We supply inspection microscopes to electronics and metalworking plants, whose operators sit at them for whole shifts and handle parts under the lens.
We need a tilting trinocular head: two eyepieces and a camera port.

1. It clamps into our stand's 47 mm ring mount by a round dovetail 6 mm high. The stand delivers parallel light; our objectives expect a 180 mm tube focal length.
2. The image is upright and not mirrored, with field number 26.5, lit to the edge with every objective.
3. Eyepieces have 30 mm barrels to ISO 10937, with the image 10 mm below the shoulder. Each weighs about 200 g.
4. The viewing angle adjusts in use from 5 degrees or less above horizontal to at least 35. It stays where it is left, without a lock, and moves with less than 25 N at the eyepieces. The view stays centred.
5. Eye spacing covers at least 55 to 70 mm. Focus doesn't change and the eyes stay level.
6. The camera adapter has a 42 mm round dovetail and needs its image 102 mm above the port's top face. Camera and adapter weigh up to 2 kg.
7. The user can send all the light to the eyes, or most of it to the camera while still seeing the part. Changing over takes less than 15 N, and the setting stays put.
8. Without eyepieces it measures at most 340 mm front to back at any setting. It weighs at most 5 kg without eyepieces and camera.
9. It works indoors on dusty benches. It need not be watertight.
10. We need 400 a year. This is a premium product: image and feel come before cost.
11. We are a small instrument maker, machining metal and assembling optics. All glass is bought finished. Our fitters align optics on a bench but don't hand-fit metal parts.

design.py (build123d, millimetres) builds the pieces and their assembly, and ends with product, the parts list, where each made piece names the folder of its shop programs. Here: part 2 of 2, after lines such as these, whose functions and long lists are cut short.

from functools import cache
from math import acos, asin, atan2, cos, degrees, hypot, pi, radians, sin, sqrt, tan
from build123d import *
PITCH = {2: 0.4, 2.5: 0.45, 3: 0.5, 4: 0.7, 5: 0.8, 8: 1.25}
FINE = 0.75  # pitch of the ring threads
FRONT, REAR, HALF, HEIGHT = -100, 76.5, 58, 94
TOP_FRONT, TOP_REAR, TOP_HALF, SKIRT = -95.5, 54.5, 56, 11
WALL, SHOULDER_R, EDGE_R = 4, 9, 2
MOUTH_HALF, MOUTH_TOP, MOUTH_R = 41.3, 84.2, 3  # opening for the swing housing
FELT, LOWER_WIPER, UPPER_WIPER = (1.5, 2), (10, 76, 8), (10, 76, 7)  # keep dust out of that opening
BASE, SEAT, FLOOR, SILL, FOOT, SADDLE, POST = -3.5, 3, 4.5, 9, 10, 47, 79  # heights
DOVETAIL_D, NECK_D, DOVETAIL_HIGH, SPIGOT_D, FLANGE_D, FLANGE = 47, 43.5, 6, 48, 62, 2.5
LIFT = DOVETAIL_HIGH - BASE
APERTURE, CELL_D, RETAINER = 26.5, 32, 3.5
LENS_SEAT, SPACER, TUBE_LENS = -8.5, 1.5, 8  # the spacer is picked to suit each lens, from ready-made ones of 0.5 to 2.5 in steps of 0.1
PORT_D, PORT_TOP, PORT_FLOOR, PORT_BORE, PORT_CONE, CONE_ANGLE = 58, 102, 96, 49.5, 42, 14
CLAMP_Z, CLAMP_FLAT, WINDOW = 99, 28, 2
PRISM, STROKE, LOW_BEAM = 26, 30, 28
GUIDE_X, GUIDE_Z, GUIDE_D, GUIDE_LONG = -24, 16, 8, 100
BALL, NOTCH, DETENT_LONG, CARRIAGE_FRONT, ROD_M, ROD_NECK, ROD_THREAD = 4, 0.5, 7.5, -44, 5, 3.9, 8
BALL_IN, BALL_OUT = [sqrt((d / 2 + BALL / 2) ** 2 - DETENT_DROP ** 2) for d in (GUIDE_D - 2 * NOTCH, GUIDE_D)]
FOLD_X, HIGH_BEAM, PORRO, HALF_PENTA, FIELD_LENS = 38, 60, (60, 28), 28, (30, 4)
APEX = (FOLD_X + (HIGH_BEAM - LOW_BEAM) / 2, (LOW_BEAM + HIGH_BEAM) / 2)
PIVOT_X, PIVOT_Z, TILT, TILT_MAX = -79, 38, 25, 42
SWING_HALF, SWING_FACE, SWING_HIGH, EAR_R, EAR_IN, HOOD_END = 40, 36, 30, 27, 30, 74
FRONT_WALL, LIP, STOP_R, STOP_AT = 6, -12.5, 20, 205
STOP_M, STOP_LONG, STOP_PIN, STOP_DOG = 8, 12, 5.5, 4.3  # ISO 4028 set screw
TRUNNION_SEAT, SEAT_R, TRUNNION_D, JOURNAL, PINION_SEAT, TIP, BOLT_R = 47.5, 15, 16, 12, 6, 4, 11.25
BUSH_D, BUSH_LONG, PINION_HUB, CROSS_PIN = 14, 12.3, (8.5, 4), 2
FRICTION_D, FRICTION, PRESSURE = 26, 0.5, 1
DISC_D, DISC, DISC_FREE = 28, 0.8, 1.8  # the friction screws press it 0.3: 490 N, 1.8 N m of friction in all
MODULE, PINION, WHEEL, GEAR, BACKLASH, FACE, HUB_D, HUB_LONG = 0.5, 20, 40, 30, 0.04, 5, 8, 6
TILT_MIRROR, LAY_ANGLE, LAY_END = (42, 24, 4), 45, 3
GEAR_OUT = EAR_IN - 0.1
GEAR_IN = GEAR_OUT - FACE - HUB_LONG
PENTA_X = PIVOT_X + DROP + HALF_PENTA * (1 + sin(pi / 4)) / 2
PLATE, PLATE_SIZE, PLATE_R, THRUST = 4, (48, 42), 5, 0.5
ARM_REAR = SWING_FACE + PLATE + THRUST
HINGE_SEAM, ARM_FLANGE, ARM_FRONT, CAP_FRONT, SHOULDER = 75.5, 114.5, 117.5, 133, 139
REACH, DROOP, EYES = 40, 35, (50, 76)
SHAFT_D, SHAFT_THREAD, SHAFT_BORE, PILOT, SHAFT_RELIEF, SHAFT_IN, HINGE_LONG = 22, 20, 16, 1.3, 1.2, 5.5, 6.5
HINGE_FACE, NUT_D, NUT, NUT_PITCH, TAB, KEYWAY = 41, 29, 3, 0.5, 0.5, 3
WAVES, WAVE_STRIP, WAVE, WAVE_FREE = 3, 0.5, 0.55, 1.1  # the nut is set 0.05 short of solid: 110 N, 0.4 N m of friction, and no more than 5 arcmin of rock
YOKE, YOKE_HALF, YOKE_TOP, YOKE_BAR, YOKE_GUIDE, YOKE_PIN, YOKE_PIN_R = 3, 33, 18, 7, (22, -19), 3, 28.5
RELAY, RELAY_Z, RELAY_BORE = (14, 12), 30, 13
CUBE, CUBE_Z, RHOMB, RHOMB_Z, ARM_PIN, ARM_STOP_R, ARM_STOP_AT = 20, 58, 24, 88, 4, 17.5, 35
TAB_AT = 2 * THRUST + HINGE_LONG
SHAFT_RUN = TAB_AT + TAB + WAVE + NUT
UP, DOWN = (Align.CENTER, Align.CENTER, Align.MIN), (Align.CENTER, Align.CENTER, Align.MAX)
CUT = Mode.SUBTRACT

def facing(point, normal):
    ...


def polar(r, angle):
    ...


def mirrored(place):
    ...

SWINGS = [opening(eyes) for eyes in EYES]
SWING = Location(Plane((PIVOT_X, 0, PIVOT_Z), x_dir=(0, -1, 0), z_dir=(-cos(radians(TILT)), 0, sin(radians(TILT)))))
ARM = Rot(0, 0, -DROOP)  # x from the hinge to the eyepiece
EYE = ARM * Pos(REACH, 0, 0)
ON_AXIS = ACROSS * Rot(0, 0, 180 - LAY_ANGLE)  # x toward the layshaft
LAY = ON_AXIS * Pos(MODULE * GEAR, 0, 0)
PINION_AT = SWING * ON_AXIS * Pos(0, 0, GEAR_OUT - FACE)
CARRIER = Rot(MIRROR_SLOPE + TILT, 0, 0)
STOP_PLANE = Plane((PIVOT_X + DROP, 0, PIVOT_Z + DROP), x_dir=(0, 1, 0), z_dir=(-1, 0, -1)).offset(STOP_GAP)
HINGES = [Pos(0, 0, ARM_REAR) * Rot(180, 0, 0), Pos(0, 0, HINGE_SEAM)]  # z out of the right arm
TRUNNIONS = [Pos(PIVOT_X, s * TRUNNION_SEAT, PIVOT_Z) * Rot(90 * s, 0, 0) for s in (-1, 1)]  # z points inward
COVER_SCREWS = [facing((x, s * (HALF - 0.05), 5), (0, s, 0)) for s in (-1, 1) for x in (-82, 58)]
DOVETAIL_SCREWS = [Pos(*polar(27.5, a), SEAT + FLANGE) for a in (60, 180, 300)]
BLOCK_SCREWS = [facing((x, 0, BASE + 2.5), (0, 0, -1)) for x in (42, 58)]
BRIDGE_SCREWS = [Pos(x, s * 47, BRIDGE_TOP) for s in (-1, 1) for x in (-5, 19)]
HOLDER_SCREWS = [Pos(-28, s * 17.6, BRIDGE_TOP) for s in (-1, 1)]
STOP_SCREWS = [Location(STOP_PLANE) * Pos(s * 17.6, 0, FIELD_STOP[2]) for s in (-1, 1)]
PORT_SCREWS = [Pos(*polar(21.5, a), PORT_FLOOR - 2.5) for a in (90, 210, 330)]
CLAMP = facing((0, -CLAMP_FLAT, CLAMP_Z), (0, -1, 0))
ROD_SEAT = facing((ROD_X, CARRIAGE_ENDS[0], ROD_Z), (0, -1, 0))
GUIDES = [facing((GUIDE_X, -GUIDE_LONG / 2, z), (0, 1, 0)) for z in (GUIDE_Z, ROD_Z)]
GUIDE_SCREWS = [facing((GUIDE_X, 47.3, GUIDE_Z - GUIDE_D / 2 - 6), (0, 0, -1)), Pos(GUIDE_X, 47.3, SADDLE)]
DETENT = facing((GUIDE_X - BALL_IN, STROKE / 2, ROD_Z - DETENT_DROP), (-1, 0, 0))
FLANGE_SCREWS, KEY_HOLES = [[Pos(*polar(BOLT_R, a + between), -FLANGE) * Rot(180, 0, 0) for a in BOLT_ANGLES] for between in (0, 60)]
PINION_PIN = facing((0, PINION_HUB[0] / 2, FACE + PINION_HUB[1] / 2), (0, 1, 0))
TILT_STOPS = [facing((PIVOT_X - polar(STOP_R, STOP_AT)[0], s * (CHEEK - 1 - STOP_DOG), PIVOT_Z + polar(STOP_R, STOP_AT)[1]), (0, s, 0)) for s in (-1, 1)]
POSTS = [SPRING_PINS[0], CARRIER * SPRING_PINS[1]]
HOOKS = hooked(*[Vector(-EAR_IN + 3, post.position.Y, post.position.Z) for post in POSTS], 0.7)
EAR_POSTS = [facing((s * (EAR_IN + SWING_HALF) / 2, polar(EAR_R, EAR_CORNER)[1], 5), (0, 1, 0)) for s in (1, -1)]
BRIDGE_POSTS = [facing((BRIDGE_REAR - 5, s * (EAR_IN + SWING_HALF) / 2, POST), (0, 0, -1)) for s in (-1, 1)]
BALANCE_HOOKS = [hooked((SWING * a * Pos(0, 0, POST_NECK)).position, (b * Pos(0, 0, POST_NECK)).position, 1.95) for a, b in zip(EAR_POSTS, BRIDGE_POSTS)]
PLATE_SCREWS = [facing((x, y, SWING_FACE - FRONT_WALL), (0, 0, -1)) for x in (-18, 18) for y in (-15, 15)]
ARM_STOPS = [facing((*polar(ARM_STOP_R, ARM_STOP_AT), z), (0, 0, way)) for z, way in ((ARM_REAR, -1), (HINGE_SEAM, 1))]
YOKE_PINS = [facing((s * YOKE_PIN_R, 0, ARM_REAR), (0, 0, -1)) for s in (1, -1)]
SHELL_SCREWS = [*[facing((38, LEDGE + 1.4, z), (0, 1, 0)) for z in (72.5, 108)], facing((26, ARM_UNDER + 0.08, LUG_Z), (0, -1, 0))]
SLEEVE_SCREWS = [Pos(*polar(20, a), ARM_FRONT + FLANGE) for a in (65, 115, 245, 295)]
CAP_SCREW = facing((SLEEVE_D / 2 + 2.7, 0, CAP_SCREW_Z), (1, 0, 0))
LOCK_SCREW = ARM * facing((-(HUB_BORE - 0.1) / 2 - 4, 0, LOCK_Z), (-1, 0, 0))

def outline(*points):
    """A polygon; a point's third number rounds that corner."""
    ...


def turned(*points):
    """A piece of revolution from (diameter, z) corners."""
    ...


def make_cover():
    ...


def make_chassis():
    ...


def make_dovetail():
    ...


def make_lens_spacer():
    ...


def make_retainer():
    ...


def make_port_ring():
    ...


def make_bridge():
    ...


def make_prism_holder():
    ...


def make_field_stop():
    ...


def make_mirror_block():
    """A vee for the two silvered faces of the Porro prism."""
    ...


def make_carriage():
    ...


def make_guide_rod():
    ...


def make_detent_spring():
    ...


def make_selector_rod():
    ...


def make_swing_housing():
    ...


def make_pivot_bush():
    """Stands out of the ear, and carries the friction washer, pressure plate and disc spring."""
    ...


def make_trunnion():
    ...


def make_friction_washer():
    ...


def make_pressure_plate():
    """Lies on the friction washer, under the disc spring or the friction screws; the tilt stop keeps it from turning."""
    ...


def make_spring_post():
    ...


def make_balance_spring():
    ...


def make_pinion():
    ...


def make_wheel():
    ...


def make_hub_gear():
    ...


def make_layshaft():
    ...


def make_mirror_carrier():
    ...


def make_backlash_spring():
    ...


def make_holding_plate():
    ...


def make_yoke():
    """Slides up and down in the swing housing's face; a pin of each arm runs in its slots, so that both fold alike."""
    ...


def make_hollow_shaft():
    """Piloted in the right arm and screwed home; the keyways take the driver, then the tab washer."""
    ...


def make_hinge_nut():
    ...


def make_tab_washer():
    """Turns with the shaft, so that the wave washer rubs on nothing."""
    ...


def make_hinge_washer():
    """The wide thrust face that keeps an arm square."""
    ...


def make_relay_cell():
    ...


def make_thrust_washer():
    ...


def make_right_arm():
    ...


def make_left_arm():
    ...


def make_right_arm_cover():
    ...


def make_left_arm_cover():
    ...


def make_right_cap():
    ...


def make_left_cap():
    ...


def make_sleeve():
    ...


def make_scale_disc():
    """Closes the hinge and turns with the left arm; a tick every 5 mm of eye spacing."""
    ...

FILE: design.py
# ---- Bought parts

def screw(d, long, head_d, head_high, kind):
    """kind: cross (pan head), button or socket."""
    head = {"cross": [(head_d, 0), (head_d, head_high, 0.6 * head_high)], "button": [(head_d, 0), (head_d, head_high, 0.85 * head_high)], "socket": [(head_d, 0), (head_d, head_high, 0.1 * d)]}
    with BuildPart() as p:
        add(turned((0, -long), (d, -long), (d, 0), *head[kind], (0, head_high)))
        with BuildSketch(Plane.XY.offset(head_high)):
            if kind == "cross":
                Rectangle(d, 0.22 * d)
                Rectangle(0.22 * d, d)
            else:
                RegularPolygon(0.45 * d, 6)
        extrude(amount=-0.4 * d, mode=CUT)
    return p.part


def round_bar(d, start, end):
    return turned((0, start), (d, start), (d, end), (0, end))


def wave_washer():
    """At its free height."""
    rise = (WAVE_FREE - WAVE_STRIP) / 2
    rims = [Edge.make_spline([(*polar(d / 2, a), rise * (1 + cos(radians(WAVES * a)))) for a in range(0, 360, 15)], periodic=True) for d in (SHAFT_D + 0.3, NUT_D)]
    return Solid.extrude(Face.make_surface_from_curves(*rims), (0, 0, WAVE_STRIP))


def mouth_felt():
    """A strip round the sides and top of the cover's opening, flush with the wall's inside."""
    lean = degrees(atan2(TOP_FRONT - FRONT, HEIGHT))
    with BuildPart() as p:
        with BuildSketch(Plane.YZ.offset(FRONT)):
            for inset, mode in ((0, Mode.ADD), (FELT[0], CUT)):
                RectangleRounded(2 * (MOUTH_HALF - inset), 2 * (MOUTH_TOP - inset), MOUTH_R - inset, mode=mode)
        extrude(amount=9)
        with Locations(Pos(FRONT + WALL - FELT[1] / 2, 0, 0) * Rot(0, lean, 0) * Pos(0, 0, FOOT)):
            Box(FELT[1], 2 * HALF, HEIGHT, align=UP, mode=Mode.INTERSECT)
    return p.part


def glass(wide, *corners):
    """A prism from its (x, z) corners."""
    with BuildPart() as p:
        with BuildSketch(Plane.XZ):
            add(outline(*corners))
        extrude(amount=wide / 2, both=True)
    return p.part


if __name__ == "__main__":
    head = Pos(0, 0, LIFT)
    swing = head * SWING
    left_arm = Rot(0, 0, 180 + DROOP)
    eyes = [EYE, left_arm * Pos(REACH, 0, 0)]
    stack = TRUNNION_SEAT - SWING_HALF - FRICTION
    h, c, r, q = PRISM / 2, CUBE / 2, RHOMB / 2, HALF_PENTA

    pan_m3, pan_m2 = screw(3, 8, 5.6, 2.4, "cross"), screw(2, 5, 4, 1.6, "cross")
    button_6, button_8, button_12 = [screw(3, long, 5.7, 1.65, "button") for long in (6, 8, 12)]
    disc_spring = turned((DISC_D, 0), (BUSH_D + 0.2, DISC_FREE - DISC), (BUSH_D + 0.2, DISC_FREE), (DISC_D, DISC))
    half_penta = glass(q, (0, -q / 2), (0, q / 2), (-q, q / 2 + q * tan(pi / 8)), (-q / 2 - q * sin(pi / 4), q * sin(pi / 4)))
    necked_pin = turned((0, 0), (2, 0), (2, 2), (1, 2), (1, 2.8), (2, 2.8), (2, 12), (0, 12))
    tilt_stop = turned((0, 0), (STOP_PIN, 0), (STOP_PIN, STOP_DOG), (STOP_M, STOP_DOG), (STOP_M, STOP_LONG), (0, STOP_LONG))
    porro = glass(PORRO[1], (0, 0), (-PORRO[0] / 2, PORRO[0] / 2), (-PORRO[0] / 2, -PORRO[0] / 2))
    hub_gear, trunnion, sleeve, retainer = make_hub_gear(), make_trunnion(), make_sleeve(), make_retainer()

    assembly = Compound(children=[
        head * make_chassis(),  # Chassis-1
        head * make_cover(),  # Cover-1
        *[head * s * pan_m3 for s in COVER_SCREWS],  # Cover screw
        head * mouth_felt(),  # Mouth felt-1
        head * Pos(PIVOT_X - 6, 0, FLOOR) * Box(*LOWER_WIPER, align=UP),  # Lower wiper-1
        head * Pos(PIVOT_X - 4.5, 0, HEIGHT - WALL) * Box(*UPPER_WIPER, align=DOWN),  # Upper wiper-1
        head * make_dovetail(),  # Dovetail-1
        *[head * s * button_8 for s in DOVETAIL_SCREWS],  # Dovetail screw
        head * Pos(0, 0, LENS_SEAT) * make_lens_spacer(),  # Lens spacer-1
        head * Pos(0, 0, LENS_SEAT + SPACER) * round_bar(CELL_D - 1, 0, TUBE_LENS),  # Tube lens-1
        *[head * Pos(0, 0, z) * retainer for z in (LENS_SEAT + SPACER + TUBE_LENS, PORT_FLOOR - RETAINER)],  # Retainer
        head * make_bridge(),  # Bridge-1
        *[head * s * button_12 for s in BRIDGE_SCREWS + HOLDER_SCREWS],  # Bridge screw
        head * make_port_ring(),  # Port ring-1
        *[head * s * screw(2.5, 14, 4.5, 2.5, "socket") for s in PORT_SCREWS],  # Port screw
        head * Pos(0, 0, PORT_FLOOR - RETAINER) * round_bar(CELL_D - 1, -WINDOW, 0),  # Port window-1
        head * CLAMP * Pos(0, 0, 1.5) * screw(3, 10, 5.5, 3, "socket"),  # Clamp screw-1
        head * make_prism_holder(),  # Prism holder-1
        head * facing((PENTA_X + 2, 0, HIGH_BEAM), (1, 0, 0)) * round_bar(FIELD_LENS[0], 0, FIELD_LENS[1]),  # Field lens-1
        head * Pos(PENTA_X, 0, HIGH_BEAM) * half_penta,  # Half-penta prism-1
        head * Location(STOP_PLANE) * make_field_stop(),  # Field stop-1

        *[head * s * button_6 for s in STOP_SCREWS],  # Field stop screw
        head * make_mirror_block(),  # Mirror block-1
        *[head * s * screw(4, 12, 7.6, 2.2, "button") for s in BLOCK_SCREWS],  # Block screw
        head * Pos(APEX[0], 0, APEX[1]) * porro,  # Porro prism-1
        head * make_carriage(),  # Carriage-1
        head * Pos(0, 0, LOW_BEAM) * glass(PRISM, (-h, -h), (h, -h), (h, h)),  # Full prism-1
        head * Pos(0, STROKE, LOW_BEAM) * Box(PRISM, PRISM, PRISM),  # Splitting prism-1
        *[head * s * make_guide_rod() for s in GUIDES],  # Guide rod
        *[head * s * round_bar(4, -6, 0) for s in GUIDE_SCREWS],  # Guide screw
        head * DETENT * Sphere(BALL / 2),  # Detent ball-1
        head * DETENT * Pos(0, 0, 1.5) * make_detent_spring(),  # Detent spring-1
        head * DETENT * Pos(0, 0, 1.5 + DETENT_LONG + 5) * round_bar(5, -5, 0),  # Detent plug-1
        head * ROD_SEAT * make_selector_rod(),  # Selector rod-1
        swing * make_swing_housing(),  # Swing housing-1
        *[head * t * Pos(0, 0, TRUNNION_SEAT - EAR_IN) * Rot(180, 0, 0) * make_pivot_bush() for t in TRUNNIONS],  # Pivot bush
        *[head * t * trunnion for t in TRUNNIONS],  # Trunnion
        *[head * t * s * button_6 for t in TRUNNIONS for s in FLANGE_SCREWS],  # Trunnion screw
        *[head * t * Pos(0, 0, stack) * make_friction_washer() for t in TRUNNIONS],  # Friction washer
        *[head * t * Pos(0, 0, stack - PRESSURE) * Rot(0, 0, s * (180 - STOP_AT)) * make_pressure_plate() for s, t in zip((-1, 1), TRUNNIONS)],  # Pressure plate
        head * TRUNNIONS[0] * Pos(0, 0, stack - PRESSURE - DISC_FREE) * disc_spring,  # Disc spring-1
        *[head * TRUNNIONS[1] * s * Pos(0, 0, 5 - FLANGE - stack + PRESSURE) * round_bar(3, -5, 0) for s in KEY_HOLES],  # Friction screw
        *[place * make_spring_post() for place in [swing * s for s in EAR_POSTS] + [head * s for s in BRIDGE_POSTS]],  # Spring post
        *[head * Location(Plane(a, x_dir=(0, 1, 0), z_dir=b - a)) * make_balance_spring() for a, b in BALANCE_HOOKS],  # Balance spring
        *[head * s * tilt_stop for s in TILT_STOPS],  # Tilt stop
        head * PINION_AT * make_pinion(),  # Pinion-1
        head * PINION_AT * PINION_PIN * Pos(0, 0, -PINION_HUB[0] / 2 - 4) * round_bar(CROSS_PIN, 0, 8),  # Pinion pin-1
        swing * LAY * Pos(0, 0, GEAR_OUT - FACE) * Rot(0, 0, 180 / WHEEL) * make_wheel(),  # Wheel-1
        swing * LAY * Pos(0, 0, GEAR_IN) * Rot(0, 0, 180 / GEAR) * hub_gear,  # Hub gear-1
        swing * ON_AXIS * Pos(0, 0, GEAR_IN + FACE) * Rot(180, 0, 0) * hub_gear,  # Hub gear-2
        swing * LAY * Pos(0, 0, GEAR_IN - 0.1) * make_layshaft(),  # Layshaft-1
        swing * CARRIER * make_mirror_carrier(),  # Mirror carrier-1
        swing * CARRIER * Location(Plane.ZX) * Box(*TILT_MIRROR, align=DOWN),  # Tilt mirror-1
        *[swing * place * necked_pin for place in (POSTS[0], POSTS[1] * Pos(0, 0, 12) * Rot(180, 0, 0))],  # Spring pin
        swing * Location(Plane(HOOKS[0], x_dir=(HOOKS[1] - HOOKS[0]).cross(Vector(1, 0, 0)), z_dir=HOOKS[1] - HOOKS[0])) * make_backlash_spring(),  # Backlash spring-1
        swing * make_holding_plate(),  # Holding plate-1
        *[swing * s * screw(3, 10, 5.5, 3, "socket") for s in PLATE_SCREWS],  # Plate screw
        *[swing * s * make_hollow_shaft() for s in HINGES],  # Hollow shaft
        *[swing * Pos(0, 0, z) * make_hinge_washer() for z in (ARM_REAR - THRUST, HINGE_SEAM)],  # Hinge washer
        *[swing * s * Pos(0, 0, TAB_AT - THRUST) * make_thrust_washer() for s in HINGES],  # Thrust washer
        *[swing * s * Pos(0, 0, TAB_AT) * make_tab_washer() for s in HINGES],  # Tab washer
        *[swing * s * Pos(0, 0, TAB_AT + TAB + (WAVE - WAVE_FREE) / 2) * wave_washer() for s in HINGES],  # Wave washer
        *[swing * s * Pos(0, 0, SHAFT_RUN - NUT) * make_hinge_nut() for s in HINGES],  # Hinge nut
        swing * make_yoke(),  # Yoke-1
        *[swing * s * Pos(0, 0, -6.8) * round_bar(YOKE_PIN, 0, 14) for s in YOKE_PINS],  # Yoke pin
        swing * make_relay_cell(),  # Relay cell-1
        swing * Pos(0, 0, RELAY_Z) * Cylinder(RELAY[0] / 2, RELAY[1]),  # Relay lens-1
        swing * make_right_arm(),  # Right arm-1
        swing * make_left_arm(),  # Left arm-1
        *[swing * s * Pos(0, 0, -5.5) * round_bar(ARM_PIN, 0, 8) for s in ARM_STOPS],  # Arm stop
        # cube, eye prism and block come cemented, their two reflecting faces parallel within 1 arcmin: like the rhomboid, the set doesn't move the image when it shifts or tips
        swing * ARM * Pos(0, 0, CUBE_Z) * Box(CUBE, CUBE, CUBE),  # Splitter cube-1
        swing * EYE * Pos(0, 0, CUBE_Z) * glass(CUBE, (c - REACH, -c), (-c, -c), (c, c), (c - REACH, c)),  # Eye prism-1
        swing * EYE * Pos(0, 0, CUBE_Z + c) * Box(RHOMB, RHOMB, RHOMB, align=UP),  # Glass block-1
        swing * left_arm * Pos(0, 0, RHOMB_Z) * glass(RHOMB, (-r, 0), (REACH - r, 0), (REACH + r, RHOMB), (r, RHOMB)),  # Rhomboid prism-1
        swing * make_scale_disc(),  # Scale disc-1
        swing * mirrored(LOCK_SCREW) * screw(2, 4, 4, 1.6, "cross"),  # Lock screw-1
        *[swing * e * sleeve for e in eyes],  # Sleeve
        *[swing * e * s * screw(2, 5, 3.8, 2, "socket") for e in eyes for s in SLEEVE_SCREWS],  # Sleeve screw
        swing * make_right_arm_cover(),  # Right arm cover-1
        swing * make_left_arm_cover(),  # Left arm cover-1
        *[swing * s * pan_m2 for s in SHELL_SCREWS + [mirrored(s) for s in SHELL_SCREWS]],  # Arm cover screw
        swing * make_right_cap(),  # Right cap-1
        swing * make_left_cap(),  # Left cap-1
        *[swing * e * CAP_SCREW * pan_m2 for e in eyes],  # Cap screw
    ])

    def at(place, x=0, y=0, z=0):
        return list((place * Pos(x, y, z)).position)

    def way(place, x=0, y=0, z=1):
        return list(Vector(at(place, x, y, z)) - place.position)

    def many(name, *numbers):
        return [f"{name}-{n}" for n in (numbers if len(numbers) > 1 else range(1, numbers[0] + 1))]

    def put(copies, direction=None, travel=30):
        return {"put": [copies] if isinstance(copies, str) else copies, **({"from": list(direction), "travel": travel} if direction else {})}

    def made(folder, material, finish):
        return {"folder": folder, "material": material, "finish": finish}

    def optic(name, grams, finish="clear"):
        return {"bought": name, "material": "glass", "finish": finish, "grams": grams}

    def seal(name, material):
        return {"bought": name, "material": material, "finish": f"black {material}"}

    def threaded(piece, *threads):
        return {**piece, "threads": [{"male": male, "d": d, "pitch": pitch, "from": [0, 0, a], "to": [0, 0, b]} for male, d, pitch, a, b in threads]}

    ALU, CAST, BRASS, STEEL, ACETAL = "aluminium 6061-T6", "aluminium A356", "brass C360", "stainless steel 303", "acetal (POM)"
    WHITE, GRAPHITE, BLACK, BLACKENED, PLASTIC = "#d3d5c6 paint", "#302f33 paint", "#1b1b1e anodised", "#1f1d1a nickel", "#2b2a2e plastic"
    up, down, near_side, far_side, front, rear = (0, 0, 1), (0, 0, -1), (0, -1, 0), (0, 1, 0), (-1, 0, 0), (1, 0, 0)
    ahead, behind, above, below = way(swing), way(swing, z=-1), way(swing, y=1, z=0), way(swing, y=-1, z=0)
    outward = [way(swing * e, x=1, z=0) for e in eyes]
    pivot, hinge_stack = at(swing), ("Thrust washer", "Tab washer", "Wave washer", "Hinge nut")

    product = {
        "name": "Tilting trinocular microscope head", "yearly": 400,
        "pieces": {
            "Chassis": {**made("chassis", CAST, WHITE), "inside": "black paint"},  # matt black inside against stray light
            "Cover": {**made("cover", CAST, WHITE), "inside": "black paint"},
            "Dovetail": threaded(made("dovetail", BRASS, "nickel"), (False, CELL_D, FINE, SEAT + FLANGE, LENS_SEAT + TUBE_LENS - FINE)),
            "Lens spacer": made("lens_spacer", ALU, BLACK),
            "Retainer": threaded(made("retainer", ALU, BLACK), (True, CELL_D, FINE, 0, RETAINER)),
            "Bridge": made("bridge", ALU, BLACK),
            "Port ring": threaded(made("port_ring", ALU, BLACK), (False, CELL_D, FINE, PORT_FLOOR, PORT_FLOOR - RETAINER - FINE)),
            "Prism holder": made("prism_holder", ALU, BLACK),
            "Field stop": made("field_stop", "steel DC01", "blackened steel"),
            "Mirror block": made("mirror_block", ALU, BLACK),
            "Carriage": {**made("carriage", ALU, BLACK), "threads": [{"male": False, "d": ROD_M, "pitch": PITCH[ROD_M], "from": at(ROD_SEAT), "to": at(ROD_SEAT, z=-ROD_THREAD - 1.5)}]},
            "Guide rod": made("guide_rod", STEEL, "stainless steel"),
            "Selector rod": threaded(made("selector_rod", "free-cutting steel 11SMnPb30", "#4a403c chrome"), (True, ROD_M, PITCH[ROD_M], -ROD_THREAD, -1.5)),
            "Detent spring": made("detent_spring", "stainless steel 304", "stainless steel"),
            "Swing housing": {**made("swing_housing", ALU, WHITE), "inside": "black paint"},
            "Pivot bush": made("pivot_bush", BRASS, "brass"),
            "Trunnion": made("trunnion", STEEL, "stainless steel"),
            "Friction washer": made("friction_washer", ACETAL, "black plastic"),
            "Pressure plate": made("pressure_plate", "stainless steel 304", "stainless steel"),
            "Spring post": made("spring_post", STEEL, "stainless steel"),
            "Balance spring": made("balance_spring", "spring steel", "blackened steel"),
            "Pinion": made("pinion", BRASS, BLACKENED),
            "Wheel": made("wheel", BRASS, BLACKENED),
            "Hub gear": made("hub_gear", BRASS, BLACKENED),
            "Layshaft": made("layshaft", STEEL, "stainless steel"),
            "Mirror carrier": made("mirror_carrier", ALU, BLACK),
            "Backlash spring": made("backlash_spring", "stainless steel 304", "stainless steel"),
            "Holding plate": made("holding_plate", ALU, BLACK),
            "Hollow shaft": threaded(made("hollow_shaft", BRASS, BLACKENED), (True, SHAFT_THREAD, FINE, -SHAFT_IN, -PILOT - SHAFT_RELIEF), (True, SHAFT_D, NUT_PITCH, TAB_AT, SHAFT_RUN)),
            "Hinge nut": threaded(made("hinge_nut", ALU, BLACK), (False, SHAFT_D, NUT_PITCH, 0, NUT)),
            "Tab washer": made("tab_washer", "stainless steel 304", "stainless steel"),
            "Hinge washer": made("hinge_washer", ACETAL, "black plastic"),
            "Yoke": made("yoke", "free-cutting steel 11SMnPb30", "blackened steel"),
            "Relay cell": made("relay_cell", ALU, BLACK),
            "Thrust washer": made("thrust_washer", ACETAL, "black plastic"),
            "Right arm": threaded(made("right_arm", ALU, GRAPHITE), (False, SHAFT_THREAD, FINE, ARM_REAR + PILOT, CUBE_Z - r), (False, SHAFT_THREAD, FINE, HINGE_SEAM - PILOT, CUBE_Z + r)),
            "Left arm": made("left_arm", ALU, GRAPHITE),
            "Scale disc": made("scale_disc", ALU, BLACK),
            "Sleeve": made("sleeve", ALU, BLACK),
            "Right arm cover": made("right_arm_cover", "ABS", PLASTIC),
            "Left arm cover": made("left_arm_cover", "ABS", PLASTIC),
            "Right cap": made("right_cap", "ABS", PLASTIC),
            "Left cap": made("left_cap", "ABS", PLASTIC),
            "Tube lens": optic("meniscus achromat 31 x 8, f 180, back focus 193.5 within 0.8", 17),
            "Port window": optic("coated window 31 x 2", 4),
            "Full prism": optic("right-angle prism 26 mm", 22),
            "Splitting prism": optic("beam-splitter cube 26 mm, 20/80", 44),
            "Porro prism": optic("Porro prism 60 x 28, reflecting faces silvered and backed", 63),
            "Field lens": optic("field lens 30 mm, f 107", 7),
            "Half-penta prism": optic("half-penta prism 28 mm, 45 degrees", 50),
            "Tilt mirror": optic("front-surface mirror 42 x 24 x 4", 10, "chrome"),
            "Relay lens": optic("flat-field relay 14 x 12, four elements with two thick menisci, f 41", 5),
            "Splitter cube": optic("beam-splitter cube 20 mm, 50/50", 20),
            "Eye prism": optic("prism 20 x 20 x 40, one end at 45 degrees, that face silvered and backed", 30),
            "Glass block": optic("glass block 24 x 24 x 24", 35),
            "Rhomboid prism": optic("rhomboid prism 24 mm, 40 mm offset, reflecting faces silvered and backed", 58),
            "Disc spring": {"bought": "disc spring washer DIN 2093 C 28 x 14.2 x 0.8", "material": "spring steel", "finish": "blackened steel", "flexible": True},
            "Wave washer": {"bought": "wave spring washer 22.3 x 29 x 0.5, 3 waves", "material": "spring steel", "finish": "blackened steel", "flexible": True},
            "Spring pin": {"bought": "grooved pin with neck DIN 1469 2 x 12", "material": "stainless steel 303", "finish": "stainless steel"},
            "Tilt stop": threaded({"bought": "set screw with dog point ISO 4028 M8 x 12", "material": "alloy steel 42CrMo4", "finish": "blackened steel"}, (True, STOP_M, PITCH[STOP_M], STOP_DOG, STOP_LONG)),
            "Mouth felt": seal("self-adhesive felt strip 2 x 1.5", "felt"),
            "Lower wiper": seal("self-adhesive foam strip 10 x 8", "foam"),
            "Upper wiper": seal("self-adhesive foam strip 10 x 7", "foam"),
            "Arm stop": {"bought": "grooved pin ISO 8745 4 x 8", "material": "free-cutting steel 11SMnPb30", "finish": "zinc steel"},
            "Cover screw": {"bought": "ISO7045 M3x8", "finish": "chrome"},
            "Clamp screw": {"bought": "ISO4762 M3x10", "finish": "stainless steel"},
            "Port screw": {"bought": "ISO4762 M2.5x14", "finish": "stainless steel"},
            "Arm cover screw": {"bought": "ISO7045 M2x5", "finish": "blackened steel"},
            "Cap screw": {"bought": "ISO7045 M2x5", "finish": "blackened steel"},
            "Yoke pin": {"bought": "ISO2338 3x14", "finish": "blackened steel"},
            "Lock screw": {"bought": "ISO7045 M2x4", "finish": "blackened steel"},
            **{name: {"bought": size} for name, size in {
                "Dovetail screw": "ISO7380 M3x8", "Trunnion screw": "ISO7380 M3x6", "Bridge screw": "ISO7380 M3x12", "Block screw": "ISO7380 M4x12", "Plate screw": "ISO4762 M3x10",
                "Field stop screw": "ISO7380 M3x6", "Friction screw": "ISO4026 M3x5", "Pinion pin": "ISO2338 2x8",
                "Sleeve screw": "ISO4762 M2x5", "Guide screw": "ISO4026 M4x6", "Detent plug": "ISO4026 M5x5", "Detent ball": "BALL 4"}.items()}},
        "bodies": {
            "frame": ["Chassis-1"],
            "clamp": ["Clamp screw-1"],
            "carriage": ["Carriage-1", "Full prism-1", "Splitting prism-1", "Selector rod-1", "Detent plug-1", "Detent spring-1"],
            "ball": ["Detent ball-1"],
            "yoke": ["Yoke-1"],
            "swing": ["Swing housing-1", *many("Pivot bush", 2), "Layshaft-1", "Spring pin-1", "Backlash spring-1", *many("Spring post", 2), "Holding plate-1", *many("Plate screw", 4)],
            "cluster": ["Wheel-1", "Hub gear-1"],
            "mirror": ["Mirror carrier-1", "Tilt mirror-1", "Hub gear-2", "Spring pin-2"],
            "right arm": ["Right arm-1", *[c for name in ("Hollow shaft", "Hinge washer", "Thrust washer", "Tab washer", "Wave washer", "Hinge nut", "Arm stop") for c in many(name, 2)],
                          "Yoke pin-1", "Relay cell-1", "Relay lens-1", "Splitter cube-1", "Eye prism-1", "Glass block-1",
                          "Sleeve-1", *many("Sleeve screw", 4), "Right arm cover-1", *many("Arm cover screw", 3), "Right cap-1", "Cap screw-1"],
            "left arm": ["Left arm-1", "Yoke pin-2", "Rhomboid prism-1", "Scale disc-1", "Lock screw-1", "Sleeve-2", *many("Sleeve screw", 5, 6, 7, 8), "Left arm cover-1", *many("Arm cover screw", 4, 5, 6), "Left cap-1", "Cap screw-2"]},
        "joins": [
            *[[a, b, "glue"] for a, b in (("Full prism-1", "Carriage-1"), ("Splitting prism-1", "Carriage-1"), ("Porro prism-1", "Mirror block-1"),
                                          ("Field lens-1", "Prism holder-1"), ("Half-penta prism-1", "Prism holder-1"), ("Tilt mirror-1", "Mirror carrier-1"), ("Relay lens-1", "Relay cell-1"),
                                          ("Splitter cube-1", "Right arm-1"), ("Glass block-1", "Right arm-1"), ("Eye prism-1", "Splitter cube-1"), ("Eye prism-1", "Glass block-1"), ("Rhomboid prism-1", "Left arm-1"),
                                          ("Relay cell-1", "Hollow shaft-1"), ("Mouth felt-1", "Cover-1"), ("Lower wiper-1", "Chassis-1"), ("Upper wiper-1", "Cover-1"))],
            *[[a, b, "glue"] for a, b in (("Hollow shaft-1", "Right arm-1"), ("Hollow shaft-2", "Right arm-1"), ("Detent plug-1", "Carriage-1"), *zip(many("Hinge nut", 2), many("Hollow shaft", 2)),
                                          *[(c, "Chassis-1") for c in many("Tilt stop", 2) + many("Friction screw", 3)])],  # thread-locker
            *[[a, b, "press"] for a, b in (("Pinion pin-1", "Pinion-1"), ("Pinion pin-1", "Trunnion-1"), ("Wheel-1", "Hub gear-1"), ("Hub gear-2", "Mirror carrier-1"), ("Layshaft-1", "Swing housing-1"),
                                           ("Spring pin-1", "Swing housing-1"), ("Spring pin-2", "Mirror carrier-1"), ("Pivot bush-1", "Swing housing-1"), ("Pivot bush-2", "Swing housing-1"),
                                           ("Arm stop-1", "Right arm-1"), ("Arm stop-2", "Right arm-1"), ("Yoke pin-1", "Right arm-1"), ("Yoke pin-2", "Left arm-1"),
                                           *zip(many("Spring post", 4), ["Swing housing-1"] * 2 + ["Bridge-1"] * 2))]],

        "joints": [
            {"name": "tilt", "type": "hinge", "on": "frame", "moves": "swing", "at": pivot, "axis": far_side, "range": [-TILT, TILT_MAX - TILT], "holds_by": ["Friction washer-1", "Swing housing-1"]},
            {"name": "cluster", "type": "hinge", "on": "swing", "moves": "cluster", "at": at(swing * LAY), "axis": far_side},
            {"name": "mirror", "type": "hinge", "on": "swing", "moves": "mirror", "at": pivot, "axis": far_side},
            {"name": "right eye", "type": "hinge", "on": "swing", "moves": "right arm", "at": pivot, "axis": ahead, "range": SWINGS, "holds_by": ["Thrust washer-1", "Holding plate-1"]},
            {"name": "eye spacing", "type": "hinge", "on": "right arm", "moves": "left arm", "at": pivot, "axis": behind, "range": [2 * a for a in SWINGS], "holds_by": ["Thrust washer-2", "Left arm-1"]},
            {"name": "yoke", "type": "slide", "on": "swing", "moves": "yoke", "at": at(swing, z=SWING_FACE - YOKE / 2), "axis": above},
            {"name": "selector", "type": "slide", "on": "frame", "moves": "carriage", "at": at(head, GUIDE_X, 0, GUIDE_Z), "axis": near_side, "range": [0, STROKE], "holds_by": ["Detent ball-1", "Guide rod-2"]},
            {"name": "detent", "type": "slide", "on": "carriage", "moves": "ball", "at": at(head * DETENT), "axis": front, "range": [0, BALL_OUT - BALL_IN]},
            {"name": "clamp", "type": "screw", "on": "frame", "moves": "clamp", "at": at(head * CLAMP), "axis": near_side, "pitch": PITCH[3], "range": [-1.5 / PITCH[3] * 360, 9 / PITCH[3] * 360], "comes_out": True}],
        "stops": [
            *[{"joint": "tilt", "at": a, "between": ["Swing housing-1", "Tilt stop-1"]} for a in (-TILT, TILT_MAX - TILT)],
            *[{"joint": "right eye", "at": a, "between": ["Arm stop-1", "Holding plate-1"]} for a in SWINGS],
            *[{"joint": "eye spacing", "at": 2 * a, "between": ["Left arm-1", "Arm stop-2"]} for a in SWINGS],
            *[{"joint": "selector", "at": a, "between": ["Carriage-1", "Chassis-1"]} for a in (0, STROKE)]],
        "loops": [{"between": ["yoke", arm], "type": "slot", "at": at(swing * pin, z=THRUST + PLATE + YOKE / 2), "axis": ahead, "along": near_side} for arm, pin in zip(("right arm", "left arm"), YOKE_PINS)],
        "couples": [{"follows": "cluster", "drive": "tilt", "ratio": PINION / WHEEL, "between": ["Wheel-1", "Pinion-1"]},
                    {"follows": "mirror", "drive": "cluster", "ratio": -1, "between": ["Hub gear-2", "Hub gear-1"]}],
        "followers": [{"joint": "detent", "between": ["Detent ball-1", "Guide rod-2"], "toward": -1}],
        "springs": [{"copy": "Detent spring-1", "from": ["ball", at(head * DETENT, z=1.5)], "to": ["carriage", at(head * DETENT, z=1.5 + DETENT_LONG)]},
                    {"copy": "Backlash spring-1", "from": ["swing", at(swing, *HOOKS[0])], "to": ["mirror", at(swing, *HOOKS[1])]},
                    *[{"copy": c, "from": ["swing", at(head, *a)], "to": ["frame", at(head, *b)]} for c, (a, b) in zip(many("Balance spring", 2), BALANCE_HOOKS)]],
        "order": [
            put("Chassis-1"), put("Lower wiper-1", up),
            {"group": "mount", "steps": [put("Dovetail-1"), put("Lens spacer-1", up), put("Tube lens-1", up), put("Retainer-1", up)]},
            put("@mount", up, 100), put(many("Dovetail screw", 3), up),
            {"group": "selector", "steps": [put("Carriage-1"), {"put": ["Full prism-1"], "path": [[0, 0, 2], [30, 0, 0]]}, put("Splitting prism-1", up)]},
            put("@selector", up, 80), put(many("Guide rod", 2), near_side, 110), put("Guide screw-1", down), put("Guide screw-2", up),
            put("Detent ball-1", front), put("Detent spring-1", front), put("Detent plug-1", front),
            {"group": "folds", "steps": [put("Mirror block-1"), put("Porro prism-1", front, 40)]},
            put("@folds", up, 80), put(many("Block screw", 2), down),
            {"group": "left", "steps": [put("Left arm-1"), put("Yoke pin-2", behind), put("Lock screw-1", way(swing * mirrored(LOCK_SCREW)))]},  # tightened later, on the set scale disc
            {"group": "prism set", "steps": [put("Eye prism-1"), put("Splitter cube-1", way(swing * EYE, x=-1, z=0)), put("Glass block-1", ahead)]},
            {"group": "binocular", "steps": [
                put("Right arm-1"), put(["Arm stop-1", "Yoke pin-1", "Hollow shaft-1"], behind), put(["Arm stop-2", "Hollow shaft-2"], ahead, 50), put("@prism set", outward[0], 80),
                put("Hinge washer-2", ahead, 50), put("@left", ahead, 80), *[put(f"{name}-2", ahead, 50) for name in hinge_stack],
                put("Rhomboid prism-1", ahead, 40), put("Scale disc-1", ahead), put(many("Sleeve", 2), ahead), put(many("Sleeve screw", 8), ahead),
                put("Right arm cover-1", near_side), put("Left arm cover-1", far_side), put(many("Arm cover screw", 1, 2, 4, 5), above), put(many("Arm cover screw", 3, 6), below),
                put("Left cap-1", ahead), put("Right cap-1", ahead), put("Cap screw-1", outward[0]), put("Cap screw-2", outward[1]),
                put("Hinge washer-1", behind), put("Holding plate-1", behind), *[put(f"{name}-1", behind) for name in hinge_stack], put("Relay cell-1", behind), put("Relay lens-1", behind)]},
            {"group": "cluster", "steps": [put("Hub gear-1"), put("Wheel-1", near_side)]},
            {"group": "carrier", "steps": [put("Mirror carrier-1"), put("Hub gear-2", near_side), put("Spring pin-2", far_side), put("Tilt mirror-1", way(swing * CARRIER, y=1, z=0))]},
            {"group": "swing", "steps": [
                put("Swing housing-1"), put("Pivot bush-1", near_side), put("Pivot bush-2", far_side), put(many("Spring post", 2), above),
                put("Yoke-1", ahead), put("@binocular", ahead), put(many("Plate screw", 4), behind, 70), put("Spring pin-1", far_side),
                put("@cluster", behind, 60), {"put": ["Layshaft-1"], "path": [[0, 22, 0], way(swing, z=-60)]},
                {"put": ["@carrier"], "path": [way(swing * ON_AXIS, x=-2, z=0), way(swing, z=-60)]}, put("Backlash spring-1", behind, 60),
                # a fixture holds the carrier until the trunnions take it
                put("Friction washer-1", near_side), put("Friction washer-2", far_side), put("Pressure plate-1", near_side), put("Pressure plate-2", far_side), put("Disc spring-1", near_side)]},
            {"put": ["@swing"], "path": [[0, 0.5, 0], [-70, 0, 0]]},  # it goes in slack; the friction screws push it onto the spring
            {"group": "geared trunnion", "steps": [put("Trunnion-1"), put("Pinion-1", far_side), put("Pinion pin-1", way(PINION_AT * PINION_PIN))]},
            put(many("Friction screw", 3), far_side), put("@geared trunnion", near_side, 40), put("Trunnion-2", far_side, 40),
            put([*many("Trunnion screw", 3), "Tilt stop-1"], near_side), put([*many("Trunnion screw", 4, 5, 6), "Tilt stop-2"], far_side),
            {"group": "bridge", "steps": [put("Prism holder-1"), put("Field lens-1", rear), put("Half-penta prism-1", front, 50),
                                          put("Field stop-1", STOP_PLANE.z_dir), put(many("Field stop screw", 2), STOP_PLANE.z_dir),
                                          put("Bridge-1", up), put(many("Bridge screw", 5, 6), up), put(many("Spring post", 3, 4), down)]},
            put("@bridge", up, 50), put(many("Bridge screw", 4), up), put(many("Balance spring", 2), rear, 170),
            {"group": "cover", "steps": [put("Cover-1"), put(["Mouth felt-1", "Upper wiper-1"], down, 100)]},
            put("@cover", up, 110), put(many("Cover screw", 2), near_side), put(many("Cover screw", 3, 4), far_side),
            {"group": "port", "steps": [put("Port ring-1"), put("Port window-1", up), put("Retainer-2", up)]},
            put("@port", up), put(many("Port screw", 3), up), put("Clamp screw-1", near_side), put("Selector rod-1", near_side, 60)],
        "show": [{"move": {"tilt": TILT_MAX - TILT}, "seconds": 1}, {"move": {"tilt": -TILT}, "seconds": 1.5}, {"move": {"tilt": 0}, "seconds": 0.8},
                 {"move": {"eye spacing": 2 * SWINGS[1]}, "seconds": 0.8}, {"move": {"eye spacing": 2 * SWINGS[0]}, "seconds": 1},
                 {"move": {"eye spacing": 0, "selector": STROKE}, "seconds": 1}, {"move": {"selector": 0}, "seconds": 0.6}],
        "stands": False, "mounted": ["Dovetail-1"], "part_of": "microscope",
        "carries": [{"on": ["Port ring-1"], "newtons": 20}, {"on": many("Sleeve", 2), "newtons": 4}],
        "spec": {"size": [290, None, None], "grams": 4200, "work": [{"drive": "tilt", "by": "hand", "out": "mirror", "travel": TILT_MAX / 2}]},
    }
